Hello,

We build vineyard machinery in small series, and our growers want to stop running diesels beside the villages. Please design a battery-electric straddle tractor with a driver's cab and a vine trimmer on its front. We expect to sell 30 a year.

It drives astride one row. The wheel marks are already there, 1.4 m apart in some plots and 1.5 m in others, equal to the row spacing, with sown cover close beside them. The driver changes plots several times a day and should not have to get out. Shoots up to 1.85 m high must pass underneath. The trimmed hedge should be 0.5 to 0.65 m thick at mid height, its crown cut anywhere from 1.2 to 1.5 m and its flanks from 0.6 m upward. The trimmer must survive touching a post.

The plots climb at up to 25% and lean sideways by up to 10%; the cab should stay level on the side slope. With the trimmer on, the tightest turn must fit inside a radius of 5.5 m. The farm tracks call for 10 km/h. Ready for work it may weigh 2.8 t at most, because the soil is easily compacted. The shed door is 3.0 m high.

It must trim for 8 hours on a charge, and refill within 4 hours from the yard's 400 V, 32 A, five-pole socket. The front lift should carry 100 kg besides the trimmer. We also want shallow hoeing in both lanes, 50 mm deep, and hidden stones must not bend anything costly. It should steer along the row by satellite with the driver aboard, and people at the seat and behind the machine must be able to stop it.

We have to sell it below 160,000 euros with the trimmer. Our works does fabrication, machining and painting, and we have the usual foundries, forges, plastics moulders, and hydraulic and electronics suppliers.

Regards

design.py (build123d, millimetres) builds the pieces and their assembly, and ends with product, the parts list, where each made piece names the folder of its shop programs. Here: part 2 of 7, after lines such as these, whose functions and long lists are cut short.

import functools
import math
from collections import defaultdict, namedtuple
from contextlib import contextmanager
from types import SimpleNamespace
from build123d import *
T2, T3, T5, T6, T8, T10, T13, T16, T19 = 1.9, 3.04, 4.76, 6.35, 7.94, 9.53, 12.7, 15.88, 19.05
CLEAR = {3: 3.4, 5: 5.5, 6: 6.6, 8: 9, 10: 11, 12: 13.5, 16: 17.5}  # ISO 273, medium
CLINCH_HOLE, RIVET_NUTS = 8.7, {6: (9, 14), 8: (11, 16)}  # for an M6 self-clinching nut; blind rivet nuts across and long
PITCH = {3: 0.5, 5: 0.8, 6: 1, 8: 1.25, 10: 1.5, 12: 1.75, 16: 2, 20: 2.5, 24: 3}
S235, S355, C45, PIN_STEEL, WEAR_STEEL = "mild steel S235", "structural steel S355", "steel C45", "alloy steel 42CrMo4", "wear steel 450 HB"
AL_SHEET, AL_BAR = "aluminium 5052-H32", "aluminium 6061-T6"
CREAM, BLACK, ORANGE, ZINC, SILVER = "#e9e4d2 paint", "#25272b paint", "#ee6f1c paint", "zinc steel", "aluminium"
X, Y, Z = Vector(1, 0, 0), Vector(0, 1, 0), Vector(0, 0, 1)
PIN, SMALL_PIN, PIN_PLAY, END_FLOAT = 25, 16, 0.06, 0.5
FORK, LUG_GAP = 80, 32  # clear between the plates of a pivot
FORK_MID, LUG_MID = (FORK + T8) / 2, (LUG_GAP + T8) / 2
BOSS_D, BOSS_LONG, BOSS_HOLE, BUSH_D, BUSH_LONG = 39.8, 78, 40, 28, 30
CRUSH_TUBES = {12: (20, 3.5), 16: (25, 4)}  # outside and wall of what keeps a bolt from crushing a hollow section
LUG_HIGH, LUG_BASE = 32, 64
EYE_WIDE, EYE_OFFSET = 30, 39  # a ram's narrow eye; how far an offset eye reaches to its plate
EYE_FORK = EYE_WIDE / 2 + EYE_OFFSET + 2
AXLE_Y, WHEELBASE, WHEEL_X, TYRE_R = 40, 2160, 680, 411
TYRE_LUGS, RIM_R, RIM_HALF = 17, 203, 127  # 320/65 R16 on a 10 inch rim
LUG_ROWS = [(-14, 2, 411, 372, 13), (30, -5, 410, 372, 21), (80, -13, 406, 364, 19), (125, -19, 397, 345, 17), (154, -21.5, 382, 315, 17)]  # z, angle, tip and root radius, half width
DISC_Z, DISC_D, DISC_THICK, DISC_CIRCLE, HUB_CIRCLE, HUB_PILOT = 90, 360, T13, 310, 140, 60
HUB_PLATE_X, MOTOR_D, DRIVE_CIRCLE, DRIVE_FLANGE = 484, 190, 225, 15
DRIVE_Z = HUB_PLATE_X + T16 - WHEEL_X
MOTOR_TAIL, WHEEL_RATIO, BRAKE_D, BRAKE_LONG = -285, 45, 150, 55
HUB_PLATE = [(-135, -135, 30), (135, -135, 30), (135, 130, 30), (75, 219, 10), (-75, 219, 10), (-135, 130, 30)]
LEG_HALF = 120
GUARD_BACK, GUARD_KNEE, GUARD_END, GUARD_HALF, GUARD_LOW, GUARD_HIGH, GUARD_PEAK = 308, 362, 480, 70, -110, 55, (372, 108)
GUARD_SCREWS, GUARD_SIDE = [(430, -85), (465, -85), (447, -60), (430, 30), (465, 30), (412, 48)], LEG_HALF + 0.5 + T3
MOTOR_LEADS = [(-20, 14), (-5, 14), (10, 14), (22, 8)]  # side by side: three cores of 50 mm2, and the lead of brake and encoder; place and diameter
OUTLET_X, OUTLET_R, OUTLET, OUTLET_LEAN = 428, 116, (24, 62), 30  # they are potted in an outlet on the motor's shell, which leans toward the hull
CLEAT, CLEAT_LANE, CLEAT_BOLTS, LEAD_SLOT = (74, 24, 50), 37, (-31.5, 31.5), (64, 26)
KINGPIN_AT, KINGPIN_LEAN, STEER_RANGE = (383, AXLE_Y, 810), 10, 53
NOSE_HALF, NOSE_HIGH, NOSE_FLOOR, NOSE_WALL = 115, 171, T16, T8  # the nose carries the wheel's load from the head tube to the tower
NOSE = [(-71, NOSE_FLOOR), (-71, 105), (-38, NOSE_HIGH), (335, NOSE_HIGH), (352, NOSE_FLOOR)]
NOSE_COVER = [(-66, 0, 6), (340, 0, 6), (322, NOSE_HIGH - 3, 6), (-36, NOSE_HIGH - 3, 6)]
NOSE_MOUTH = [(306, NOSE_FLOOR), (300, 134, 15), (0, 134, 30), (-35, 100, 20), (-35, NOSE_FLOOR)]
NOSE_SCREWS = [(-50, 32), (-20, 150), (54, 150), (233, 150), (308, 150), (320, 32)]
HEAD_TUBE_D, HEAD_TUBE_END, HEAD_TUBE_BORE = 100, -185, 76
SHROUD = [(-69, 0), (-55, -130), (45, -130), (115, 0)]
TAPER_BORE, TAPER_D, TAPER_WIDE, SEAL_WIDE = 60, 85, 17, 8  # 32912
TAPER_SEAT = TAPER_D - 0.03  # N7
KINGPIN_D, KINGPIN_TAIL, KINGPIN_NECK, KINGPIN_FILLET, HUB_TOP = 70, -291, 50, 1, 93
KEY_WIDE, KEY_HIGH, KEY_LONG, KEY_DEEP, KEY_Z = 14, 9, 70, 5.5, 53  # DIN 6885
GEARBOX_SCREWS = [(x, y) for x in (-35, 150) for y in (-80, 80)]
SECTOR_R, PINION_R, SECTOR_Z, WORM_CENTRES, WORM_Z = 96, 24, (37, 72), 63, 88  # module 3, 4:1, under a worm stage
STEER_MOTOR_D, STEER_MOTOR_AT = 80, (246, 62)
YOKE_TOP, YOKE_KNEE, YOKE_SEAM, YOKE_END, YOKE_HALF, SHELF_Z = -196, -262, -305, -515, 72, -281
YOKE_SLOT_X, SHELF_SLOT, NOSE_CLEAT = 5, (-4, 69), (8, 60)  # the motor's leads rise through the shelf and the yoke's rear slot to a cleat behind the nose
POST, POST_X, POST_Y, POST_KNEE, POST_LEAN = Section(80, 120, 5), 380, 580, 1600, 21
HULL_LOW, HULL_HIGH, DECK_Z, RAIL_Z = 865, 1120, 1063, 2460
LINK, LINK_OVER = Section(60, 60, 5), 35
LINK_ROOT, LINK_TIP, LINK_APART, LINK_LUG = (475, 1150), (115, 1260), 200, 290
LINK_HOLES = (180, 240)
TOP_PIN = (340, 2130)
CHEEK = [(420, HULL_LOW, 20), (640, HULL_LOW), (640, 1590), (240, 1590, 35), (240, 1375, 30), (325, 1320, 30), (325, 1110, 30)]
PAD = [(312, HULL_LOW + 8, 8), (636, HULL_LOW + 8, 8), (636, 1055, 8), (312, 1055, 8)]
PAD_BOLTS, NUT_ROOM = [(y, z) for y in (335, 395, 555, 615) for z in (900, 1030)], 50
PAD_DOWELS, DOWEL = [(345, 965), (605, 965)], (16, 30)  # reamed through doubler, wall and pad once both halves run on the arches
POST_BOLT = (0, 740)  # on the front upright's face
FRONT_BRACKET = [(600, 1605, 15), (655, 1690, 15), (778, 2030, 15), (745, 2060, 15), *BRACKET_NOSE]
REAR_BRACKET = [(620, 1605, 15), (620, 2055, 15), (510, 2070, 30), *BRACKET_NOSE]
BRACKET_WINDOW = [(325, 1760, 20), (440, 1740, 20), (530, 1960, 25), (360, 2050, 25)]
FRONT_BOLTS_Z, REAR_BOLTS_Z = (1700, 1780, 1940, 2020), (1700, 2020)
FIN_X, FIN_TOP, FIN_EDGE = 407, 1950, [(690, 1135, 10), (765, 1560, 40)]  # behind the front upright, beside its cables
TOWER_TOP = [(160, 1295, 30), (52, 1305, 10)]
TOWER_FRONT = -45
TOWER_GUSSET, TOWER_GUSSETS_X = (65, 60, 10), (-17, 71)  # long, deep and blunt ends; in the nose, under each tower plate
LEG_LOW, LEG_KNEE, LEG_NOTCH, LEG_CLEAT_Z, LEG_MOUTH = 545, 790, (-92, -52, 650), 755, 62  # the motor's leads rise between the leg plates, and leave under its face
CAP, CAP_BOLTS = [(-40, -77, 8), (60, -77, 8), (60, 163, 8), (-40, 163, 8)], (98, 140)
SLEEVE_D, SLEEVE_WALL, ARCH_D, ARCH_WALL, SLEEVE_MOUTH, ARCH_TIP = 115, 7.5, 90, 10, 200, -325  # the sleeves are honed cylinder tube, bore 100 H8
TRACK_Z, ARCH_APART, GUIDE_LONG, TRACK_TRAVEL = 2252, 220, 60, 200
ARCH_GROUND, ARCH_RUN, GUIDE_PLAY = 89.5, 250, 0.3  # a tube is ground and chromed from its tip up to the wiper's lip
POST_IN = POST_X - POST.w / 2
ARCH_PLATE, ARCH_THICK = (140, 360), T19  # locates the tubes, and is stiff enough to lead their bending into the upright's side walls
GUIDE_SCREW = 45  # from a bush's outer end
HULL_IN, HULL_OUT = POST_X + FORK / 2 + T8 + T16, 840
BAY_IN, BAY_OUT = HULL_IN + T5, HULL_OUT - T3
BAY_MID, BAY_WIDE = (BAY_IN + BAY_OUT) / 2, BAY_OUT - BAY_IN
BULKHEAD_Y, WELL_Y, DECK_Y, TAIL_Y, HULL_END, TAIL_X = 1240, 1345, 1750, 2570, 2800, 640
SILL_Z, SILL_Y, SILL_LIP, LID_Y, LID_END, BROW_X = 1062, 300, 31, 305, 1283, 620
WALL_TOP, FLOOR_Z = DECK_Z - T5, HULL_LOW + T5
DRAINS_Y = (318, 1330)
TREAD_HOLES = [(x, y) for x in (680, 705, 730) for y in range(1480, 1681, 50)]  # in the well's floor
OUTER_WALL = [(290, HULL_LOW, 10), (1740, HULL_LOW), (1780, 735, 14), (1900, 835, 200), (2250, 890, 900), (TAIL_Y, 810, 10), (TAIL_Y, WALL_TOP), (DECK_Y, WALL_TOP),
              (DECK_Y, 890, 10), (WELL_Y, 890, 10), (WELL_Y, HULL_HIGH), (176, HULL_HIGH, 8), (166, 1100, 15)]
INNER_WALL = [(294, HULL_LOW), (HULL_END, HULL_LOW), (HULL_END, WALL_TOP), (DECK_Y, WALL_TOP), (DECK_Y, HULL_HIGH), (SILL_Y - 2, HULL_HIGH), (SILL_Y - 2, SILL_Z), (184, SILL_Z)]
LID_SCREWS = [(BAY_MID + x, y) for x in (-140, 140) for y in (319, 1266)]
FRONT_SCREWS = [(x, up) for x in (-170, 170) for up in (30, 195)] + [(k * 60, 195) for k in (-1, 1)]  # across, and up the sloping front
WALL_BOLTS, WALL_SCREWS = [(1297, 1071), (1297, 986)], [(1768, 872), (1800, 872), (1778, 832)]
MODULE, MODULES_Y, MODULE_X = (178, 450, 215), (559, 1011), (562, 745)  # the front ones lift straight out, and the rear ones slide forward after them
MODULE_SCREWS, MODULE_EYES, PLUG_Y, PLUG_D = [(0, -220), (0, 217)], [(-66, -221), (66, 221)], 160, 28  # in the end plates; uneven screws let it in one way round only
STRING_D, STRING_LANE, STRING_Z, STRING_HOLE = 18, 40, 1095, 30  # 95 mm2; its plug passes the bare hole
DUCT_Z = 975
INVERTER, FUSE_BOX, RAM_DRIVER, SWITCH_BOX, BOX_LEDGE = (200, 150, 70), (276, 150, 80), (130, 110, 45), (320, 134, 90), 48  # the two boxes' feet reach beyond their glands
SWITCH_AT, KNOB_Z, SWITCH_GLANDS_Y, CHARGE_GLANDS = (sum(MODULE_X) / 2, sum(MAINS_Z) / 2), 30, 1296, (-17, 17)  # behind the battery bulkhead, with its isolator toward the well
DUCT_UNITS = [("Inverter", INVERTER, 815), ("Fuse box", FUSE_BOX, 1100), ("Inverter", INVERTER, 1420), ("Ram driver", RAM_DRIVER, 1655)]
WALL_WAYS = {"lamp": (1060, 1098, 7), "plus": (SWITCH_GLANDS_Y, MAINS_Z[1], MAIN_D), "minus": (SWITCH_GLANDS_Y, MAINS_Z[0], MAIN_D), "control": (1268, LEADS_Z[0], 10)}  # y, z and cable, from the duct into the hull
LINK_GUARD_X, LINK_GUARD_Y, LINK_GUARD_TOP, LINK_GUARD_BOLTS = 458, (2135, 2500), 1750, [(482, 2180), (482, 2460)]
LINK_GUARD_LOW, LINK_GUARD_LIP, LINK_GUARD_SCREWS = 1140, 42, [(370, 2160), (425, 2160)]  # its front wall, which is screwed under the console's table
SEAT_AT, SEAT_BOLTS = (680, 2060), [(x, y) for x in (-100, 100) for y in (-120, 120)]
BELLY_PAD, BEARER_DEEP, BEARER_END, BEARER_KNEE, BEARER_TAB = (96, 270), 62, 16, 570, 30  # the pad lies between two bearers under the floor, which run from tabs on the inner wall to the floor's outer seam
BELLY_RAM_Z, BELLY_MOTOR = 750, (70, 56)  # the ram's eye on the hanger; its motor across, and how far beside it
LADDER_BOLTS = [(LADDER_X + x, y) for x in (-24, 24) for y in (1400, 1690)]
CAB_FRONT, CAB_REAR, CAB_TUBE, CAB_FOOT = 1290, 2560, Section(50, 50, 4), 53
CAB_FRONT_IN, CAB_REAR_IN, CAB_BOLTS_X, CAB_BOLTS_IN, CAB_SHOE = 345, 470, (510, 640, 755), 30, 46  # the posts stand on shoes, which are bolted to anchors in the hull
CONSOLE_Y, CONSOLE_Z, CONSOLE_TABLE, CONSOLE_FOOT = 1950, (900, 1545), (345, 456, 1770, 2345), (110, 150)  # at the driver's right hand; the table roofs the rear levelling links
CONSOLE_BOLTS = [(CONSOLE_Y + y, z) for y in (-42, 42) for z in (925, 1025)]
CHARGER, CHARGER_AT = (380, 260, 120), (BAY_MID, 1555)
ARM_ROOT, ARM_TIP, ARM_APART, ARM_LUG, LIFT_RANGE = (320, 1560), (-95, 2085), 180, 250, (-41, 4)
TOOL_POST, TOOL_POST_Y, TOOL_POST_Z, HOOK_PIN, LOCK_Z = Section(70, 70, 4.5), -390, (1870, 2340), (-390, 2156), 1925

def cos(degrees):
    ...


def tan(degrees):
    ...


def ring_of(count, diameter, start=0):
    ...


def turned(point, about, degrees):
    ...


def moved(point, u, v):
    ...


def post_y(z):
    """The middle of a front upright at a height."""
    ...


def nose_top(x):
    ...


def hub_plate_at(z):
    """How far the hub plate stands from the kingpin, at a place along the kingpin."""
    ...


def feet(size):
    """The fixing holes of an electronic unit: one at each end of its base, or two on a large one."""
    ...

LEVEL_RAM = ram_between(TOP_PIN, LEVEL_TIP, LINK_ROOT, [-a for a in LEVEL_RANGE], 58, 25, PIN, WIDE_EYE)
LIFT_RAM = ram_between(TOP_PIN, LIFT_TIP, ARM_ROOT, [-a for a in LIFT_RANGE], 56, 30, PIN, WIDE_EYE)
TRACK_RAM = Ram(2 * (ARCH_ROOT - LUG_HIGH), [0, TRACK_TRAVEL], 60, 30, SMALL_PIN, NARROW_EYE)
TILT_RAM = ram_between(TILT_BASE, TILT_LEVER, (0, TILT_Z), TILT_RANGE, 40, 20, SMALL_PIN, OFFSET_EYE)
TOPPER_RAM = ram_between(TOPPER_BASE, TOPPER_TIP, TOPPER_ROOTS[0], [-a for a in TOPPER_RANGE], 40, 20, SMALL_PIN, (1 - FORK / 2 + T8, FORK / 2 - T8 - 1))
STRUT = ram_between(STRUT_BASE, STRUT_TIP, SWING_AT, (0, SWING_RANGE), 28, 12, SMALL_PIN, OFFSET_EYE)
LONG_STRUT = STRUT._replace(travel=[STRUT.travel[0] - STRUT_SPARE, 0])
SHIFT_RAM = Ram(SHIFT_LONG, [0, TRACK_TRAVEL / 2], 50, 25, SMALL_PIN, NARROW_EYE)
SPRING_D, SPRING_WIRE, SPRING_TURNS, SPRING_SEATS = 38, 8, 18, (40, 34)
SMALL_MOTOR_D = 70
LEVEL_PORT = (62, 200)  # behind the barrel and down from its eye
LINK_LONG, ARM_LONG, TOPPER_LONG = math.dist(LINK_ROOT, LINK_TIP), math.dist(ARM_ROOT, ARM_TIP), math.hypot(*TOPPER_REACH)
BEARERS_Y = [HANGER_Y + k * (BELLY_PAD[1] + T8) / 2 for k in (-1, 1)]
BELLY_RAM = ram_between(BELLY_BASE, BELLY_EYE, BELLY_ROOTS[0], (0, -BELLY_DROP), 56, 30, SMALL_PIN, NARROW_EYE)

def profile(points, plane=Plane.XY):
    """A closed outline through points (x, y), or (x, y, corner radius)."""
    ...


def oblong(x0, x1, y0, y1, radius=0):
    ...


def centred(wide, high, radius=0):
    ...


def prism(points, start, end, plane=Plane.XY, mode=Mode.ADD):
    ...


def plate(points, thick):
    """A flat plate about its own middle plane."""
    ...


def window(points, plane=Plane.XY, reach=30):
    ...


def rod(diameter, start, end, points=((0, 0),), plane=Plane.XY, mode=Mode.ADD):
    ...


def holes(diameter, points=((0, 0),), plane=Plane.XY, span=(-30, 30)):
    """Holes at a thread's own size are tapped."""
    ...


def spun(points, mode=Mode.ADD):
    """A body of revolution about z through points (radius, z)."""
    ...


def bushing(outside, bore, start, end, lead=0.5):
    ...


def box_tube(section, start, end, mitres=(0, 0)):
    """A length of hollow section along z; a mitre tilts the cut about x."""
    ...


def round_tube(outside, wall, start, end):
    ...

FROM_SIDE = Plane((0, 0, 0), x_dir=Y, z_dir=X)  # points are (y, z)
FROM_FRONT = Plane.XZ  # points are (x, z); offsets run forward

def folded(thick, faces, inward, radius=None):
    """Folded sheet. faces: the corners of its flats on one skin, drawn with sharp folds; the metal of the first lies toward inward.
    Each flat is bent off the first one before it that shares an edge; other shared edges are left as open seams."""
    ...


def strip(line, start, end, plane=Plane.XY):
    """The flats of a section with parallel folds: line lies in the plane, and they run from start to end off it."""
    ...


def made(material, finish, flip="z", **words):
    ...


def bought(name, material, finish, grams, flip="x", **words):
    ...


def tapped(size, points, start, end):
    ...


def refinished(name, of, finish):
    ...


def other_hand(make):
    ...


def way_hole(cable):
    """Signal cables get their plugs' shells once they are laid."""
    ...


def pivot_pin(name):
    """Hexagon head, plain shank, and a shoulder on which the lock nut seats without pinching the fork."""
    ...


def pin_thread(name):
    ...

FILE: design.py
@made(PIN_STEEL, ZINC, "x", threads=pin_thread("Eye pin"))
def make_eye_pin():
    return pivot_pin("Eye pin")


@made(PIN_STEEL, ZINC, "x", threads=pin_thread("Bracket pin"))
def make_bracket_pin():
    return pivot_pin("Bracket pin")


@made(PIN_STEEL, ZINC, "x", threads=pin_thread("Topper pin"))
def make_topper_pin():
    return pivot_pin("Topper pin")


@made(S355, CREAM, "x")
def make_link_boss():
    with BuildPart() as boss:
        bushing(BOSS_D, BUSH_D, -BOSS_LONG / 2, BOSS_LONG / 2, 1)
    return boss.part


@bought("wrapped bronze plain bush 25 x 28 x 30, PTFE-lined", "phosphor bronze", "bronze", 31)
def make_pivot_bush():
    with BuildPart() as bush:
        bushing(BUSH_D, PIN, -BUSH_LONG, 0, 0.4)
    return bush.part


def crush_tube(size, long):
    with BuildPart() as tube:
        round_tube(*CRUSH_TUBES[size], -long / 2, long / 2)
    return tube.part


@made(S355, CREAM, "x")
def make_upright_crush_tube():
    return crush_tube(12, POST.w)


@made(S355, BLACK, "x")
def make_post_crush_tube():
    return crush_tube(16, TOOL_POST.h)


@made(S355, CREAM)
def make_link_lug():
    with BuildPart() as lug:
        plate([(-LUG_BASE / 2, 0), (LUG_BASE / 2, 0), (16, LUG_HIGH + 20, 18), (-16, LUG_HIGH + 20, 18)], T8)
        holes(SMALL_PIN, [(0, LUG_HIGH)])
    return lug.part


@made(S355, ORANGE)
def make_eye_web():
    with BuildPart() as web:
        plate(centred(LUG_BASE, EYE_FORK + T8), T13)
    return web.part


refinished("Arm boss", "Link boss", BLACK)
refinished("Trimmer boss", "Link boss", ORANGE)
refinished("Arm lug", "Link lug", BLACK)
refinished("Trimmer lug", "Link lug", ORANGE)


# ================================================================ Rams; z runs from the base eye to the rod's eye, x along their pins
def ram_room(ram):
    """The end of the case, and where the piston stands as drawn."""
    front = ram.long + ram.travel[0] - 42
    return front, front - 26 - ram.travel[1]


def ram_case(ram):
    front, piston = ram_room(ram)
    rod(ram.pin + 16, *ram.eye, plane=FROM_SIDE)
    prism(centred(EYE_WIDE - 6, 18), 0, 30)
    spun([(0, 28), (ram.body / 2, 28, 3), (ram.body / 2, front, 3), (0, front)])
    holes(ram.pin, plane=FROM_SIDE, span=ram.eye)
    holes(ram.body - 8, span=(piston + ram.travel[0], piston + 12 + ram.travel[1]))
    holes(ram.rod + 0.1, span=(piston, front))


def ram_rod(ram):
    piston, eye = ram_room(ram)[1], [(0, ram.long)]
    rod(ram.body - 8.1, piston, piston + 12)
    rod(ram.rod, piston, ram.long - 9)
    rod(SMALL_PIN + 18, -EYE_WIDE / 2 - 0.2, EYE_WIDE / 2 + 0.2, eye, FROM_SIDE)
    holes(SMALL_PIN, eye, FROM_SIDE)


LEVEL_UNIT = "hydraulic cylinder 50/25, 10 MPa, with position sensor, and load-holding valves that relieve at 16 MPa"
LIFT_UNIT = "electric linear actuator 48 V 300 W, 6.8 kN, self-locking screw with brake and position encoder"
TRACK_UNIT = "electric linear actuator 48 V 250 W, 5 kN, self-locking screw with limit switches and position encoder"
TILT_UNIT = "hydraulic cylinder 32/20, 10 MPa, with load-holding valves in a welded-on block"
TOPPER_UNIT = "hydraulic cylinder 32/20, 10 MPa, with piloted check valves in its ports"
STRUT_UNIT = "breakaway strut with compression spring 8 x 38, 42 N/mm, preload 1200 N, over an oil damper of 20 N s/mm in rebound, free in compression"
BELLY_UNIT = f"{LIFT_UNIT}, IP66, stroke {BELLY_RAM.travel[1]:.0f}"
SMALL_UNIT = "electric linear actuator 48 V 130 W, 5 kN, self-locking screw with limit switches and position encoder, IP66, stroke {:.0f}"


@bought(LEVEL_UNIT, S355, CREAM, 7000)
def make_levelling_ram_case():
    with BuildPart() as case:
        prism(oblong(-25, 25, -LEVEL_PORT[0], 0, 3), LEVEL_PORT[1] - 40, LEVEL_PORT[1] + 40)  # valve block
        ram_case(LEVEL_RAM)
    return case.part


@bought(LEVEL_UNIT, C45, "chrome", 1400)
def make_levelling_ram_rod():
    with BuildPart() as ram:
        ram_rod(LEVEL_RAM)
    return ram.part


@bought(LIFT_UNIT, "aluminium A380", "#3d4656 paint", 4200)
def make_lift_ram_case():
    with BuildPart() as case:
        prism(oblong(-36, 36, -92, 30, 26), 24, 85)  # gear housing
        spun([(0, 28), (30, 28), (30, 240, 4), (0, 240)])
        rod(70, 85, 235, [(0, -56)])  # motor
        ram_case(LIFT_RAM)
    return case.part


@bought(LIFT_UNIT, "stainless steel 304", "chrome", 1100)
def make_lift_ram_rod():
    with BuildPart() as ram:
        ram_rod(LIFT_RAM)
    return ram.part


@bought(TRACK_UNIT, AL_BAR, BLACK, 4000)
def make_track_ram_case():
    with BuildPart() as case:
        rod(84, 32, 230)  # motor, in line
        ram_case(TRACK_RAM)
    return case.part


@bought(TRACK_UNIT, "stainless steel 304", "chrome", 1300)
def make_track_ram_rod():
    with BuildPart() as ram:
        ram_rod(TRACK_RAM)
    return ram.part


def small_ram_rod(ram):
    with BuildPart() as bar:
        ram_rod(ram)
    return bar.part


@bought(SMALL_UNIT.format(SHIFT_RAM.travel[1]), AL_BAR, BLACK, 2800)
def make_shift_ram_case():
    with BuildPart() as case:
        rod(SMALL_MOTOR_D, 42, 190)  # motor, in line
        ram_case(SHIFT_RAM)
    return case.part


@bought(SMALL_UNIT.format(SHIFT_RAM.travel[1]), "stainless steel 304", "chrome", 700)
def make_shift_ram_rod():
    return small_ram_rod(SHIFT_RAM)


@bought(BELLY_UNIT, "aluminium A380", BLACK, 4000, "y")
def make_belly_ram_case():
    motor_d, beside = BELLY_MOTOR
    with BuildPart() as case:
        prism(oblong(-beside - motor_d / 2 - 1, BELLY_RAM.body / 2 + 2, -motor_d / 2 - 1, motor_d / 2 + 1, 26), 32, 85)  # gear housing
        rod(motor_d, 85, 235, [(-beside, 0)])
        ram_case(BELLY_RAM)
    return case.part


@bought(BELLY_UNIT, "stainless steel 304", "chrome", 1000)
def make_belly_ram_rod():
    return small_ram_rod(BELLY_RAM)


@bought(TILT_UNIT, S355, ORANGE, 1900)
def make_tilt_cylinder():
    with BuildPart() as case:
        ram_case(TILT_RAM)
    return case.part


@bought(TILT_UNIT, S235, "#c8cace paint", 900)
def make_tilt_valve_block():
    with BuildPart() as block:
        prism(oblong(-58, -10, -24, 24, 3), 32, 112)
        rod(20, -38, 38, [(-42, 52), (-42, 92)], FROM_FRONT)  # cartridges
        holes(TILT_RAM.body, span=(32, 112))
    return block.part


@bought(TILT_UNIT, C45, "chrome", 400)
def make_tilt_cylinder_rod():
    with BuildPart() as ram:
        ram_rod(TILT_RAM)
    return ram.part


@bought(TOPPER_UNIT, S355, ORANGE, 2100)
def make_topper_cylinder():
    with BuildPart() as case:
        rod(18, -36, 0, [(0, 60), (0, 215)], FROM_FRONT)  # ports
        ram_case(TOPPER_RAM)
    return case.part


@bought(TOPPER_UNIT, C45, "chrome", 450)
def make_topper_cylinder_rod():
    with BuildPart() as ram:
        ram_rod(TOPPER_RAM)
    return ram.part


@bought(STRUT_UNIT, S235, ZINC, 900, "y")
def make_strut_tube():
    with BuildPart() as tube:
        rod(SPRING_D + 10, SPRING_SEATS[0] - 6, SPRING_SEATS[0])
        ram_case(LONG_STRUT)
    return tube.part


@bought(STRUT_UNIT, C45, ZINC, 300, "y")
def make_strut_rod():
    with BuildPart() as ram:
        rod(SPRING_D + 10, STRUT.long - SPRING_SEATS[1] - 6, STRUT.long - SPRING_SEATS[1])
        ram_rod(LONG_STRUT)
    return ram.part


@bought(STRUT_UNIT, "spring steel", ZINC, 850, "y")
def make_breakaway_spring():
    start, end = SPRING_SEATS[0], STRUT.long - SPRING_SEATS[1] - 6
    coil = Edge.make_helix((end - start - SPRING_WIRE) / SPRING_TURNS, end - start - SPRING_WIRE, SPRING_D / 2, (0, 0, start + SPRING_WIRE / 2))
    with BuildPart() as spring:
        with BuildSketch(Plane(coil @ 0, z_dir=coil % 0)):
            Circle(SPRING_WIRE / 2)
        sweep(path=coil, is_frenet=True)
    return spring.part


# ================================================================ Wheels and their drives
WHEEL_UNIT = "wheel 320/65 R16 on a 10 x 16 rim with four lugs"
DRIVE_UNIT = "wheel drive: permanent-magnet motor 48 V 9.2 kW with encoder and potted leads, spring brake 40 N m, two-stage planetary reducer 45:1 with a bare wheel flange"


@bought(WHEEL_UNIT, "rubber NR", "#2b2c2e rubber", 33000, "z")
def make_tyre():
    outside = [(RIM_R, RIM_HALF), (223, RIM_HALF), (285, 170, 90), (368, 146, 45)]
    inside = [(354, 130, 35), (285, 155, 80), (223, 108), (RIM_R, 105)]
    across_crown = lambda half, crown: [*half, crown, *[(p[0], -p[1], *p[2:]) for p in half[::-1]]]
    with BuildPart() as lug:
        loft([profile([turned(p, (0, 0), angle) for p in ((root, -half - 9), (tip, -half), (tip, half), (root, half + 9))], Plane.XY.offset(z)) for z, angle, tip, root, half in LUG_ROWS])
    with BuildPart() as tyre:
        spun([*across_crown(outside, (385, 0, 700)), *across_crown(inside[::-1], (369, 0, 700))[::-1]])
        with PolarLocations(0, TYRE_LUGS, -92):
            add(lug.part)
        with PolarLocations(0, TYRE_LUGS, -92 + 180 / TYRE_LUGS):
            add(mirror(lug.part, Plane.XY, mode=Mode.PRIVATE))
    return tyre.part


@bought(WHEEL_UNIT, S235, BLACK, 14000, threads=tapped(16, ring_of(4, DISC_CIRCLE, 45), DISC_Z, DISC_Z - 16))
def make_rim():
    r, z = RIM_R, RIM_HALF
    with BuildPart() as rim:
        spun([(r, z), (220, z), (222, z + 10), (218, z + 10), (216, z + 4), (r - 4, z + 4), (r - 4, 66), (174, 46), (174, -40), (r - 4, -66), (r - 4, -z - 4), (216, -z - 4), (218, -z - 10),
              (222, -z - 10), (220, -z), (r, -z), (r, -64), (178, -38), (178, 44), (r, 64)])
        for angle in range(45, 360, 90):
            prism([turned(p, (0, 0), angle) for p in oblong(132, 199.5, -28, 28)], DISC_Z - 16, DISC_Z)
        holes(16, ring_of(4, DISC_CIRCLE, 45), span=(DISC_Z - 16, DISC_Z))
    return rim.part


@made(S355, BLACK)
def make_wheel_disc():
    with BuildPart() as disc:
        Cylinder(DISC_D / 2, DISC_THICK)
        holes(HUB_PILOT + 0.4)
        holes(CLEAR[12], ring_of(8, HUB_CIRCLE))
        holes(CLEAR[16], ring_of(4, DISC_CIRCLE, 45))
    return disc.part


@bought(DRIVE_UNIT, "ductile iron", BLACK, 17000)
def make_reducer_housing():
    with BuildPart() as housing:
        spun([(16, DRIVE_Z), (128, DRIVE_Z), (128, DRIVE_Z + DRIVE_FLANGE), (92, DRIVE_Z + DRIVE_FLANGE), (92, -60), (76, -45), (76, 62), (65, 62), (65, 20), (60, 20), (60, -37), (65, -37),
              (65, -70), (80, -70), (80, DRIVE_Z + 10), (16, DRIVE_Z + 10)])
        holes(CLEAR[12], ring_of(6, DRIVE_CIRCLE, 30), span=(DRIVE_Z, DRIVE_Z + DRIVE_FLANGE))
    return housing.part


@bought(DRIVE_UNIT, "alloy steel 42CrMo4", BLACK, 16000, threads=tapped(12, ring_of(8, HUB_CIRCLE), DISC_Z, DISC_Z - 24))
def make_reducer_hub():
    with BuildPart() as hub:  # planet carriers, output shaft and wheel flange
        spun([(15.5, -165), (78.5, -165), (78.5, -75), (47, -75), (47, -66), (42.45, -66), (42.45, 49), (47, 49), (47, 66), (90, 66), (90, DISC_Z), (HUB_PILOT / 2, DISC_Z), (HUB_PILOT / 2, DISC_Z + 8),
              (HUB_PILOT / 2 - 1, DISC_Z + 9), (0, DISC_Z + 9), (0, -100), (15.5, -100)])
        holes(12, ring_of(8, HUB_CIRCLE), span=(DISC_Z - 24, DISC_Z))
    return hub.part


@bought(DRIVE_UNIT, "bearing steel 100Cr6", "steel", 1400)
def make_hub_bearing():
    with BuildPart() as bearing:  # 32017, 85 x 130 x 29
        bushing(130, 85, 0, 29, 1)
    return bearing.part


@bought(DRIVE_UNIT, "rubber NBR", "black rubber", 200)
def make_hub_seal():
    with BuildPart() as seal:
        bushing(130, 94.1, 50, 62)
    return seal.part


@bought(DRIVE_UNIT, "case-hardening steel 16MnCr5", "steel", 400)
def make_sun_pinion():
    with BuildPart() as sun:
        rod(30, DRIVE_Z, -105)
    return sun.part


@bought(DRIVE_UNIT, "electrical steel M270-35A", BLACK, 12500)
def make_wheel_motor_stator():
    r = MOTOR_D / 2
    with BuildPart() as stator:
        spun([(15.1, MOTOR_TAIL), (r, MOTOR_TAIL, 5), (r, DRIVE_Z), (15.1, DRIVE_Z), (15.1, DRIVE_Z - 12), (63, DRIVE_Z - 12), (63, MOTOR_TAIL + 12), (15.1, MOTOR_TAIL + 12)])
        prism(oblong(-OUTLET[0] / 2, OUTLET[0] / 2, r - 5, OUTLET_R, 3), OUTLET_X - WHEEL_X - OUTLET[1] / 2, OUTLET_X - WHEEL_X + OUTLET[1] / 2)
    return stator.part


@bought(DRIVE_UNIT, "electrical steel M270-35A", "steel", 6600)
def make_wheel_motor_rotor():
    with BuildPart() as rotor:
        rod(30, MOTOR_TAIL - BRAKE_LONG + 2, DRIVE_Z)
        rod(124, MOTOR_TAIL + 15, DRIVE_Z - 15)
    return rotor.part


@bought(DRIVE_UNIT, S235, ZINC, 5200)
def make_wheel_brake():
    with BuildPart() as brake:
        bushing(BRAKE_D, 30.4, MOTOR_TAIL - BRAKE_LONG, MOTOR_TAIL, 1)
    return brake.part


@bought(DRIVE_UNIT, "PA6-GF30", "black plastic", 80)
def make_wheel_encoder():
    with BuildPart() as encoder:
        rod(60, MOTOR_TAIL - BRAKE_LONG - 12, MOTOR_TAIL - BRAKE_LONG)
    return encoder.part


@made(S355, BLACK)
def make_hub_plate():
    with BuildPart() as hub:
        plate(HUB_PLATE, T16)
        holes(MOTOR_D + 1)
        window([turned(p, (0, 0), -OUTLET_LEAN) + p[2:] for p in oblong(-OUTLET[0] / 2 - 2, OUTLET[0] / 2 + 2, MOTOR_D / 2 - 10, OUTLET_R + 2, 4)])  # lets the motor's outlet through
        holes(12, ring_of(6, DRIVE_CIRCLE, 30))
    return hub.part


@bought("cable cleat for three cores of 14 and a lead of 8, in two halves on a stand-off, with M5 inserts", "PA6-GF30", "black plastic", 70, "y", threads=tapped(5, [(x, 0) for x in CLEAT_BOLTS], 0, 12))
def make_cable_cleat():
    wide, long, high = CLEAT
    with BuildPart() as cleat:  # its halves are drawn as one
        prism(centred(wide, long, 3), 0, high)
        for x, d in MOTOR_LEADS:
            holes(d, [(x, CLEAT_LANE)], FROM_FRONT)
        holes(5, [(x, 0) for x in CLEAT_BOLTS], span=(0, 12))
    return cleat.part


@made(S235, BLACK, "y")
def make_drive_guard():
    side = GUARD_SIDE
    walls = strip([(GUARD_KNEE, -side), (GUARD_BACK, -GUARD_HALF), (GUARD_BACK, GUARD_HALF), (GUARD_KNEE, side)], GUARD_LOW, GUARD_HIGH)
    cheek = [(GUARD_KNEE, GUARD_LOW), (GUARD_END, GUARD_LOW), (GUARD_END, GUARD_PEAK[1]), (GUARD_KNEE + 35, GUARD_PEAK[1]), (GUARD_KNEE + 8, GUARD_HIGH), (GUARD_KNEE, GUARD_HIGH)]
    cheeks = [[(x, k * side, z) for x, z in cheek] for k in (1, -1)]
    peak = lambda k: (GUARD_PEAK[0], k * GUARD_HALF, GUARD_PEAK[1])
    top = [(GUARD_BACK, -GUARD_HALF, GUARD_HIGH), (GUARD_BACK, GUARD_HALF, GUARD_HIGH), peak(1), peak(-1)]
    corners = [[(GUARD_BACK, k * GUARD_HALF, GUARD_HIGH), (GUARD_KNEE, k * side, GUARD_HIGH), peak(k)] for k in (1, -1)]
    with BuildPart() as guard:
        folded(T3, [walls[1], *walls[::2], *cheeks, top, *corners], X)
        holes(CLEAR[6], GUARD_SCREWS, FROM_FRONT, (-side, side))
    return guard.part


# ================================================================ Steering
STEER_UNIT = "steering gearbox 1200:1, self-locking worm of 63 centres and case-hardened spur stage 4:1, with brushless motor 48 V 550 W, brake and absolute encoder"


@made(S235, BLACK, "y")
def make_knuckle_yoke():
    reach = lambda z: hub_plate_at(z - T8)
    top = [(x, y, YOKE_TOP) for x, y in oblong(-50, reach(YOKE_TOP), -YOKE_HALF, YOKE_HALF)]
    slopes = [[(-50, k * YOKE_HALF, YOKE_TOP), (reach(YOKE_TOP), k * YOKE_HALF, YOKE_TOP), (reach(YOKE_KNEE), k * LEG_HALF, YOKE_KNEE), (-45, k * LEG_HALF, YOKE_KNEE)] for k in (1, -1)]
    skirts = [[(-45, k * LEG_HALF, YOKE_KNEE), (hub_plate_at(YOKE_KNEE), k * LEG_HALF, YOKE_KNEE), (hub_plate_at(YOKE_SEAM), k * LEG_HALF, YOKE_SEAM), (-45, k * LEG_HALF, YOKE_SEAM)] for k in (1, -1)]
    with BuildPart() as yoke:
        folded(T8, [top, *slopes, *skirts], -Z, T10)
        holes(KINGPIN_D + 0.4, span=(YOKE_TOP - T8, YOKE_TOP))
        for k in (1, -1):
            slope = Plane((YOKE_SLOT_X, k * (YOKE_HALF + LEG_HALF) / 2, (YOKE_TOP + YOKE_KNEE) / 2), x_dir=X, z_dir=(0, k * (YOKE_TOP - YOKE_KNEE), LEG_HALF - YOKE_HALF))
            window(centred(*LEAD_SLOT, 10), slope, 10)
    return yoke.part


@made(S355, BLACK)
def make_knuckle_skirt():
    with BuildPart() as skirt:
        plate([(-45, YOKE_SEAM), (hub_plate_at(YOKE_SEAM), YOKE_SEAM), (hub_plate_at(YOKE_END), YOKE_END), (-62, YOKE_END - 13, 12)], T8)
        holes(6, [turned(moved(p, -KINGPIN_AT[0], TYRE_R - KINGPIN_AT[2]), (0, 0), -KINGPIN_LEAN) for p in GUARD_SCREWS])
    return skirt.part


@made(S355, BLACK)
def make_knuckle_shelf():
    with BuildPart() as shelf:
        plate(oblong(-45, hub_plate_at(SHELF_Z - T13 / 2), T8 - LEG_HALF, LEG_HALF - T8), T13)
        holes(KINGPIN_D + 0.4)
        window([moved(p, *SHELF_SLOT) + p[2:] for p in centred(*LEAD_SLOT, 10)])
    return shelf.part


@made(PIN_STEEL, "steel", "y", threads=[{"male": True, "d": 24, "pitch": PITCH[24], "from": [0, 0, HUB_TOP + 37], "to": [0, 0, HUB_TOP]}])
def make_kingpin():
    seat, neck, r = TAPER_BORE / 2, KINGPIN_NECK / 2, KINGPIN_D / 2
    shoulder, top = HEAD_TUBE_END + SEAL_WIDE, HUB_TOP - 1
    with BuildPart() as pin:
        spun([(0, KINGPIN_TAIL), (r - 1, KINGPIN_TAIL), (r, KINGPIN_TAIL + 1), (r, shoulder - 1), (r - 1, shoulder), (seat, shoulder, KINGPIN_FILLET), (seat, NOSE_FLOOR - 3), (seat - 1, NOSE_FLOOR - 2), (neck, NOSE_FLOOR - 2),
              (neck, top - 1), (neck - 1, top), (9.75, top), (9.75, top + 5), (12, top + 5), (12, top + 36), (10, top + 38), (0, top + 38)])
        for start in (neck - KEY_DEEP, -neck):
            prism([moved(p, 0, KEY_Z) + (KEY_WIDE / 2 - 0.01,) for p in centred(KEY_WIDE, KEY_LONG)], start, start + KEY_DEEP, FROM_SIDE, Mode.SUBTRACT)
    return pin.part


@bought("parallel key DIN 6885 A 14 x 9 x 70", C45, "steel", 66, "y")
def make_kingpin_key():
    with BuildPart() as key:
        prism([moved(p, 0, KEY_Z) + (KEY_WIDE / 2 - 0.01,) for p in centred(KEY_WIDE, KEY_LONG)], KINGPIN_NECK / 2 - KEY_DEEP, KINGPIN_NECK / 2 - KEY_DEEP + KEY_HIGH, FROM_SIDE)
    return key.part


@made(S355, CREAM, "x")
def make_head_tube():
    r, seat, bore, low = HEAD_TUBE_D / 2, TAPER_SEAT / 2, HEAD_TUBE_BORE / 2, HEAD_TUBE_END
    with BuildPart() as tube:
        spun([(seat + 1, low), (r - 1, low), (r, low + 1), (r, NOSE_FLOOR - 1), (r - 1, NOSE_FLOOR), (seat + 1, NOSE_FLOOR), (seat, NOSE_FLOOR - 1), (seat, NOSE_FLOOR - TAPER_WIDE), (bore, NOSE_FLOOR - TAPER_WIDE),
              (bore, low + SEAL_WIDE + TAPER_WIDE), (seat, low + SEAL_WIDE + TAPER_WIDE), (seat, low + 1)])
    return tube.part


@made(S355, CREAM)
def make_head_tube_gusset():
    with BuildPart() as gusset:
        plate(SHROUD, T8)
    return gusset.part


@made(S235, CREAM)
def make_head_tube_shroud():
    with BuildPart() as shroud:
        plate(centred(HEAD_TUBE_D, math.dist(*SHROUD[:2]) - 2), T5)
    return shroud.part


@bought("taper roller bearing 32912, 60 x 85 x 17", "bearing steel 100Cr6", "steel", 180)
def make_kingpin_bearing_cone():
    with BuildPart() as cone:
        spun([(TAPER_BORE / 2, 0, KINGPIN_FILLET + 0.1), (39, 0), (36, TAPER_WIDE), (TAPER_BORE / 2, TAPER_WIDE)])
    return cone.part


@bought("taper roller bearing 32912, 60 x 85 x 17", "bearing steel 100Cr6", "steel", 105)
def make_kingpin_bearing_cup():
    with BuildPart() as cup:
        spun([(39.05, 0), (TAPER_D / 2, 0), (TAPER_D / 2, TAPER_WIDE), (36.05, TAPER_WIDE)])
    return cup.part


@bought("shaft seal 70 x 85 x 8", "rubber NBR", "black rubber", 30)
def make_kingpin_seal():
    with BuildPart() as seal:
        bushing(TAPER_D, KINGPIN_D, HEAD_TUBE_END, HEAD_TUBE_END + SEAL_WIDE - 0.5)
    return seal.part


@bought(STEER_UNIT, "ductile iron", "#59606b paint", 15000, "y", threads=tapped(10, GEARBOX_SCREWS, NOSE_FLOOR, NOSE_FLOOR + 19))
def make_steering_gearbox():
    pinion, (low, high), half = SECTOR_R + PINION_R, SECTOR_Z, SECTOR_R + 8
    with BuildPart() as gearbox:  # the worm, its wheel and the pinion stay undrawn inside it
        prism([(-50, -half, 12), (pinion + 60, -half, 25), (pinion + 60, half, 25), (-50, half, 12)], NOSE_FLOOR, high + 4)
        rod(90, high, HUB_TOP - 1)
        rod(116, high, WORM_Z + 12, [(pinion, 0)])
        rod(48, -90, 60, [(pinion + WORM_CENTRES, WORM_Z - 10)], FROM_FRONT)  # worm
        rod(STEER_MOTOR_D, -90, 95, [STEER_MOTOR_AT], FROM_FRONT)  # motor, brake and first stages
        prism(oblong(pinion + 40, STEER_MOTOR_AT[0], 45, 98, 10), -95, -70, FROM_FRONT)
        with Locations(Pos(0, 0, (low + high) / 2) * Rot(0, 0, -STEER_RANGE - 62)):
            Cylinder(SECTOR_R + 4, high - low + 2, 2 * STEER_RANGE + 124, align=(None, None, Align.CENTER), mode=Mode.SUBTRACT)
        holes(72.1, span=(NOSE_FLOOR, HUB_TOP))
        holes(TAPER_D + 1, span=(NOSE_FLOOR, NOSE_FLOOR + 1))
        holes(10, GEARBOX_SCREWS, span=(NOSE_FLOOR, NOSE_FLOOR + 19))
    return gearbox.part


@bought(STEER_UNIT, "case-hardening steel 16MnCr5", "steel", 3400, "y")
def make_steering_sector():
    low, high = SECTOR_Z
    with BuildPart() as sector:  # drawn to its pitch circle
        with Locations(Pos(0, 0, (low + high) / 2) * Rot(0, 0, -60)):
            Cylinder(SECTOR_R, high - low, 120, align=(None, None, Align.CENTER))
        holes(KINGPIN_NECK + 2, span=SECTOR_Z)
        bushing(72, KINGPIN_NECK, NOSE_FLOOR, HUB_TOP)
        prism(centred(KINGPIN_NECK + 2 * 3.8, KEY_WIDE), NOSE_FLOOR, HUB_TOP, mode=Mode.SUBTRACT)
    return sector.part


@bought(STEER_UNIT, "PA6-GF30", "black plastic", 150, "y")
def make_steering_encoder():
    with BuildPart() as encoder:
        rod(42, SECTOR_Z[1] + 4, SECTOR_Z[1] + 24, [(-15, 70)])
    return encoder.part


@bought("large washer ISO 7093-1 M24", S235, ZINC, 140)
def make_kingpin_washer():
    with BuildPart() as washer:
        round_tube(72, 23.5, 0, 5)
    return washer.part


@made(S355, CREAM)
def make_nose_floor():
    with BuildPart() as floor:
        plate(oblong(NOSE[0][0], NOSE[-1][0], -NOSE_HALF, NOSE_HALF, 3), NOSE_FLOOR)
        holes(HEAD_TUBE_D + 0.4)
        holes(CLEAR[10], GEARBOX_SCREWS)
    return floor.part


@made(S355, CREAM, "y")
def make_nose_shell():
    with BuildPart() as shell:
        folded(NOSE_WALL, strip([*NOSE[:-1], moved(NOSE[-1], 0, 0.9)], NOSE_WALL - NOSE_HALF, NOSE_HALF - NOSE_WALL, FROM_FRONT), X, T16)
    return shell.part


NOSE_OUTLINE = [NOSE[0], *[(*p, NOSE_WALL + T16) for p in NOSE[1:-1]], NOSE[-1]]
NOSE_WAY, NOSE_HOLE = (45, 122), 20


@made(S355, CREAM)
def make_nose_back():
    with BuildPart() as back:
        plate(NOSE_OUTLINE, NOSE_WALL)
        holes(NOSE_HOLE, [NOSE_WAY])
        holes(CLEAR[5], [moved(NOSE_CLEAT, x, 0) for x in CLEAT_BOLTS])
    return back.part


@made(S355, CREAM)
def make_tower_gusset():
    """Leads a tower plate's load from the nose's roof into its back."""
    long, deep, blunt = TOWER_GUSSET
    with BuildPart() as gusset:
        plate([(0, 0), (-long, 0), (-long, -blunt), (-blunt, -deep), (0, -deep)], T13)
    return gusset.part


@made(S355, CREAM)
def make_nose_frame():
    with BuildPart() as frame:
        plate([*NOSE_OUTLINE, *NOSE_MOUTH], NOSE_WALL)
        holes(6, NOSE_SCREWS)
    return frame.part


@made(S235, CREAM)
def make_nose_cover():
    with BuildPart() as cover:
        plate(NOSE_COVER, T2)
        holes(CLEAR[6], NOSE_SCREWS)
    return cover.part


CARRIER_PIVOTS = [LINK_TIP, moved(LINK_TIP, 0, -LINK_APART)]
HULL_PIVOTS = [LINK_ROOT, moved(LINK_ROOT, 0, -LINK_APART)]
ARM_ROOTS = [ARM_ROOT, moved(ARM_ROOT, 0, -ARM_APART)]
ARM_TIPS = [ARM_TIP, moved(ARM_TIP, 0, -ARM_APART)]
TOWER_FOOT = (TOWER_FRONT, nose_top(POST_X + FORK / 2 + T8) + 12)


def tower_plate(x):
    with BuildPart() as tower:
        foot = nose_top(x + T8 / 2)
        plate([(TOWER_FRONT, foot), (AXLE_Y + NOSE_HALF, foot), *TOWER_TOP, TOWER_FOOT], T8)
        holes(PIN, CARRIER_PIVOTS)
    return tower.part


@made(S355, CREAM)
def make_inner_tower_plate():
    return tower_plate(POST_X - FORK_MID)


@made(S355, CREAM)
def make_outer_tower_plate():
    return tower_plate(POST_X + FORK_MID)


@made(S355, CREAM)
def make_tower_face():
    half, long = FORK / 2 + T8 + 6, math.dist(TOWER_FOOT, TOWER_TOP[1][:2])
    foot = lambda x: (x, (nose_top(POST_X + x) - TOWER_FOOT[1]) * long / (TOWER_TOP[1][1] - TOWER_FOOT[1]))
    with BuildPart() as face:
        plate([foot(-half - 8), foot(half + 8), (half, long - 6, 4), (-half, long - 6, 4)], T6)
    return face.part


# ================================================================ Rear legs
@made(S355, CREAM)
def make_leg_plate():
    front, rear = AXLE_Y - LEG_HALF + T8, AXLE_Y + LEG_HALF - T8
    with BuildPart() as leg:
        plate([(front, LEG_LOW), (rear, LEG_LOW), (rear, LEG_KNEE), *TOWER_TOP, (front, LEG_KNEE)], T8)
        window(oblong(AXLE_Y + LEG_NOTCH[0], AXLE_Y + LEG_NOTCH[1], LEG_LOW - 30, LEG_NOTCH[2], 18))
        holes(PIN, CARRIER_PIVOTS)
    return leg.part

@made(S355, BLACK)
def make_leg_web():
    inner = POST_IN - T8 - 8
    with BuildPart() as web:
        plate([(410, 296, 15), (HUB_PLATE_X, 296), (HUB_PLATE_X, 530), (440, LEG_KNEE, 10), (inner, LEG_KNEE, 10), (inner, LEG_LOW - 10, 10), (385, 490, 80)], T8)
        holes(6, [moved(p, 0, TYRE_R) for p in GUARD_SCREWS])
        holes(CLEAR[5], [(POST_X + x, LEG_CLEAT_Z) for x in CLEAT_BOLTS])
    return web.part


@made(S235, CREAM)
def make_leg_face():
    with BuildPart() as face:
        plate(oblong(-FORK / 2 - 4, FORK / 2 + 4, LEG_MOUTH, 510, 4), T5)
    return face.part


# ================================================================ Uprights, links and arches
POST_TOP = RAIL_Z - T13


def bolt_holes(levels):
    holes(CRUSH_TUBES[12][0], [(0, z) for z in levels], FROM_SIDE, (-POST.w, POST.w))


@made(S355, CREAM, "x")
def make_front_post_foot():
    with BuildPart() as post:
        box_tube(POST, HULL_LOW, POST_KNEE, (0, -POST_LEAN / 2))
    return post.part


@made(S355, CREAM, "x")
def make_front_post_head():
    with BuildPart() as post:
        box_tube(POST, 0, (POST_TOP - POST_KNEE) / cos(POST_LEAN), (POST_LEAN / 2, POST_LEAN))
        bolt_holes([(z - POST_KNEE) / cos(POST_LEAN) for z in FRONT_BOLTS_Z])
        holes(RIVET_NUTS[8][0], [POST_BOLT], FROM_FRONT, (0, POST.h))
    return post.part


@made(S355, CREAM, "x")
def make_rear_post():
    with BuildPart() as post:
        box_tube(POST, HULL_LOW, POST_TOP)
        bolt_holes(REAR_BOLTS_Z)
    return post.part


@made(S235, CREAM)
def make_post_fin():
    back, knee = POST_Y + POST.h / 2, POST_KNEE - POST.h / 2 * tan(POST_LEAN / 2)
    with BuildPart() as fin:
        plate([(back, FIN_EDGE[0][1]), *FIN_EDGE, (back + (FIN_TOP - knee) * tan(POST_LEAN), FIN_TOP), (back, knee)], T5)
    return fin.part


@made(S355, CREAM)
def make_post_cheek():
    with BuildPart() as cheek:
        plate(CHEEK, T8)
        holes(PIN, HULL_PIVOTS + ARM_ROOTS)
        holes(12.5, [moved(ARM_ROOT, 0, -ARM_APART / 2)])
    return cheek.part


@made(S355, CREAM)
def make_post_pad():
    with BuildPart() as pad:
        plate(PAD, T16)
        holes(12, PAD_BOLTS)
        holes(DOWEL[0], PAD_DOWELS)
        holes(NUT_ROOM, [HULL_PIVOTS[1]])
    return pad.part


@made(S355, CREAM)
def make_wall_doubler():
    with BuildPart() as doubler:
        plate(PAD, T10)
        holes(CLEAR[12], PAD_BOLTS)
        holes(DOWEL[0], PAD_DOWELS)
        holes(NUT_ROOM, [HULL_PIVOTS[1]])
    return doubler.part


@bought("ISO2338 16x30", C45, "steel", 47)
def make_pad_dowel():
    r, long = DOWEL[0] / 2, DOWEL[1]
    with BuildPart() as dowel:
        spun([(0, 0), (r - 1.6, 0), (r, 1.6), (r, long - 1.6), (r - 1.6, long), (0, long)])
    return dowel.part


@made(S355, CREAM)
def make_post_cap():
    with BuildPart() as cap:
        plate(CAP, T13)
        holes(12, [(0, y) for y in CAP_BOLTS])
    return cap.part


def ram_bracket(outline, bolts):
    with BuildPart() as bracket:
        plate(outline, T8)
        window(BRACKET_WINDOW)
        holes(PIN, [TOP_PIN])
        holes(CLEAR[12], bolts)
    return bracket.part


@made(S355, CREAM)
def make_front_bracket():
    return ram_bracket(FRONT_BRACKET, [(post_y(z), z) for z in FRONT_BOLTS_Z])


@made(S355, CREAM)
def make_rear_bracket():
    return ram_bracket(REAR_BRACKET, [(POST_Y, z) for z in REAR_BOLTS_Z])


def link_tube(section, long):
    box_tube(section, -LINK_OVER, long + LINK_OVER)
    holes(BOSS_HOLE, [(0, 0), (0, long)], FROM_SIDE, (-section.w, section.w))


@made(S355, CREAM, "x")
def make_levelling_link():
    with BuildPart() as link:
        link_tube(LINK, LINK_LONG)
        holes(20, [(0, z) for z in LINK_HOLES], FROM_SIDE, (-LINK.w, LINK.w))
    return link.part


@made(S355, CREAM, "x")
def make_arch_sleeve():
    with BuildPart() as sleeve:
        round_tube(SLEEVE_D, SLEEVE_WALL, 0, POST_IN + SLEEVE_MOUTH)
        holes(5, [(0, POST_IN + SLEEVE_MOUTH - GUIDE_SCREW)], FROM_SIDE, (-SLEEVE_D, 0))
    return sleeve.part


@made(S355, CREAM, "x")
def make_arch_tube():
    with BuildPart() as tube:
        bore, long, ground = ARCH_D / 2 - ARCH_WALL, POST_IN - ARCH_TIP, POST_IN - ARCH_RUN
        spun([(bore, 0), (ARCH_D / 2, 0), (ARCH_D / 2, ground), (ARCH_GROUND / 2, ground), (ARCH_GROUND / 2, long), (bore, long)])
        holes(5, [(0, long - GUIDE_SCREW)], FROM_SIDE, (-ARCH_D, 0))
    return tube.part


def arch_plate(tube):
    with BuildPart() as doubler:
        plate(centred(*ARCH_PLATE, 15), ARCH_THICK)
        holes(tube + 0.4, [(0, k * ARCH_APART / 2) for k in (-1, 1)])
    return doubler.part


@made(S355, CREAM)
def make_arch_plate():
    return arch_plate(ARCH_D)


@made(S355, CREAM)
def make_sleeve_plate():
    return arch_plate(SLEEVE_D)


@made("acetal (POM)", "black plastic", "x")
def make_guide_bush():
    """One sits in each sleeve's mouth and one on each tube's tip, where it leads the tube in."""
    with BuildPart() as bush:
        bushing(SLEEVE_D - 2 * SLEEVE_WALL - GUIDE_PLAY, ARCH_GROUND + GUIDE_PLAY, 0, GUIDE_LONG, 2)
        holes(5.2, [(0, GUIDE_SCREW)], FROM_SIDE, (-SLEEVE_D, 0))
    return bush.part


@bought("wiper sleeve for a 90 tube in a 115 tube", "rubber NBR", "black rubber", 190)
def make_arch_wiper():
    r, lip, stretch = SLEEVE_D / 2, ARCH_GROUND / 2 + 0.1, 1
    with BuildPart() as wiper:
        spun([(r - stretch, -30), (r + 3, -30), (r + 3, 20), (lip + 3, 45), (lip, 45), (lip, 40), (r - 4, 15), (r - 4, 0), (r - stretch, 0)])
    return wiper.part


# ================================================================ Hulls
@made(S355, CREAM)
def make_hull_inner_wall():
    with BuildPart() as wall:
        plate(INNER_WALL, T5)
        for y in BEARERS_Y:
            plate([(y - BEARER_TAB, HULL_LOW), (y - 12, HULL_LOW - BEARER_DEEP - 6, 8), (y + 12, HULL_LOW - BEARER_DEEP - 6, 8), (y + BEARER_TAB, HULL_LOW)], T5)
        holes(CLEAR[12], [moved(p, shift, 0) for p in PAD_BOLTS for shift in (0, WHEELBASE)])
        holes(NUT_ROOM, [moved(HULL_PIVOTS[1], shift, 0) for shift in (0, WHEELBASE)])
        holes(CLINCH_HOLE, [moved(p, y, DUCT_Z) for _, size, y in DUCT_UNITS for p in feet(size)])
        holes(DOWEL[0], [moved(p, shift, 0) for p in PAD_DOWELS for shift in (0, WHEELBASE)])
        holes(CLEAR[8], CONSOLE_BOLTS)
        for y, z, d in WALL_WAYS.values():
            holes(way_hole(d), [(y, z)])
    return wall.part


@made(S235, CREAM)
def make_hull_outer_wall():
    with BuildPart() as wall:
        plate(OUTER_WALL, T3)
        holes(CLEAR[8], WALL_BOLTS)
        holes(CLEAR[6], WALL_SCREWS)
    return wall.part


MODULE_HOLES = [moved(p, x, y) for x in MODULE_X for y in MODULES_Y for p in MODULE_SCREWS]


@made(S235, CREAM)
def make_hull_floor():
    with BuildPart() as floor:
        plate(oblong(-BAY_WIDE / 2, BAY_WIDE / 2, SILL_Y, DECK_Y + T3), T5)
        holes(12, [(0, y) for y in DRAINS_Y] + [(x - BAY_MID, y) for x, y in TREAD_HOLES])
        holes(CLEAR[6], [(x - BAY_MID, y) for x, y in MODULE_HOLES])
        holes(CLEAR[10], [(x - BAY_MID, y) for x, y in LADDER_BOLTS])
        holes(CLINCH_HOLE, [(x, CHARGER_AT[1] + y) for y, x in feet(CHARGER)])
    return floor.part


FRONT_SLOPE = [(SILL_Y - 2.7, HULL_LOW + 1), (190, SILL_Z)]
FRONT_FACE = Plane((0, *FRONT_SLOPE[0]), x_dir=X, z_dir=X.cross(Vector(0, *FRONT_SLOPE[1]) - Vector(0, *FRONT_SLOPE[0])))


@made(S235, CREAM, "x")
def make_hull_front():
    with BuildPart() as front:
        folded(T3, strip([*FRONT_SLOPE, (SILL_Y + T3, SILL_Z)], -BAY_WIDE / 2, BAY_WIDE / 2, FROM_SIDE), Y)
        holes(CLINCH_HOLE, FRONT_SCREWS, FRONT_FACE, (-T3, 0))
    return front.part


@made(S235, CREAM, "x")
def make_lid_sill():
    with BuildPart() as sill:
        folded(T3, strip([(SILL_Y, SILL_Z), (SILL_Y, HULL_HIGH), (SILL_Y + SILL_LIP, HULL_HIGH)], -BAY_WIDE / 2, BAY_WIDE / 2, FROM_SIDE), Y)
        holes(CLINCH_HOLE, [(x - BAY_MID, y) for x, y in LID_SCREWS[::2]], span=(HULL_HIGH - T3, HULL_HIGH))
    return sill.part


@made(S235, CREAM, "x")
def make_hull_brow():
    half = (BAY_OUT - BROW_X) / 2
    with BuildPart() as brow:
        folded(T3, strip([(SILL_Y, HULL_HIGH), (186, HULL_HIGH), (186, SILL_Z - 8)], -half, half, FROM_SIDE), -Z, 30)
    return brow.part


STRING_LANES = [(x, x + way * STRING_LANE) for x, way in zip(MODULE_X, (1, -1))]
STRING_WAYS = [(x, STRING_Z) for pair in STRING_LANES for x in pair]
SWITCH_FEET = [moved(p, *SWITCH_AT) for p in feet(SWITCH_BOX)]


@made(S235, CREAM, "x")
def make_left_battery_bulkhead():
    face = FROM_FRONT.offset(-BULKHEAD_Y)
    with BuildPart() as bulkhead:
        folded(T3, strip([(BULKHEAD_Y, FLOOR_Z), (BULKHEAD_Y, HULL_HIGH), (WELL_Y, HULL_HIGH)], BAY_IN, BAY_OUT, FROM_SIDE), Y)
        holes(CLINCH_HOLE, LID_SCREWS[1::2], span=(HULL_HIGH - T3, HULL_HIGH))
        holes(CLEAR[12], [(x, CAB_FRONT + CAB_BOLTS_IN) for x in CAB_BOLTS_X], span=(HULL_HIGH - T3, HULL_HIGH))
        holes(STRING_HOLE, STRING_WAYS, face, (-T3, 0))
        holes(CLEAR[6], SWITCH_FEET, face, (-T3, 0))
    return bulkhead.part


@made(S235, CREAM, "x")
def make_right_battery_bulkhead():
    return other_hand(make_left_battery_bulkhead)


@made(S235, CREAM)
def make_well_bulkhead():
    with BuildPart() as bulkhead:
        plate(oblong(-BAY_WIDE / 2, BAY_WIDE / 2, FLOOR_Z, WALL_TOP), T3)
    return bulkhead.part


@made(S235, CREAM)
def make_rear_deck():
    with BuildPart() as deck:
        plate([(HULL_IN, DECK_Y), (HULL_OUT, DECK_Y), (HULL_OUT, TAIL_Y), (TAIL_X, HULL_END), (HULL_IN, HULL_END)], T5)
        holes(CLEAR[12], [(x, CAB_REAR - CAB_BOLTS_IN) for x in CAB_BOLTS_X])
        holes(CLEAR[8], [*[moved(p, *SEAT_AT) for p in SEAT_BOLTS], *LINK_GUARD_BOLTS])
    return deck.part


@made(S355, BLACK)
def make_link_guard():
    """With the console's table it shuts the rear levelling links in from the seat, from the front and from above."""
    x, (front, rear), top, inner, under = LINK_GUARD_X, LINK_GUARD_Y, LINK_GUARD_TOP, CONSOLE_TABLE[0], CONSOLE_Z[1] - T3
    wall = [(x, y, z) for y, z in ((front, DECK_Z), (rear, DECK_Z), (rear, top - 30), (rear - 30, top), (front + 90, top), (front, top - 120))]
    foot = [(u, y, DECK_Z) for u, y in oblong(x, x + LINK_GUARD_LIP, front, rear)]
    face = [(u, front, z) for u, z in oblong(inner, x, LINK_GUARD_LOW, under)]
    lip = [(u, y, under) for u, y in oblong(inner, x - 10, front, front + LINK_GUARD_LIP)]
    with BuildPart() as guard:
        folded(T3, [wall, foot, face, lip], X)
        holes(CLEAR[8], LINK_GUARD_BOLTS, span=(DECK_Z, DECK_Z + T3))
        holes(CLEAR[6], LINK_GUARD_SCREWS, span=(under, CONSOLE_Z[1]))
    return guard.part
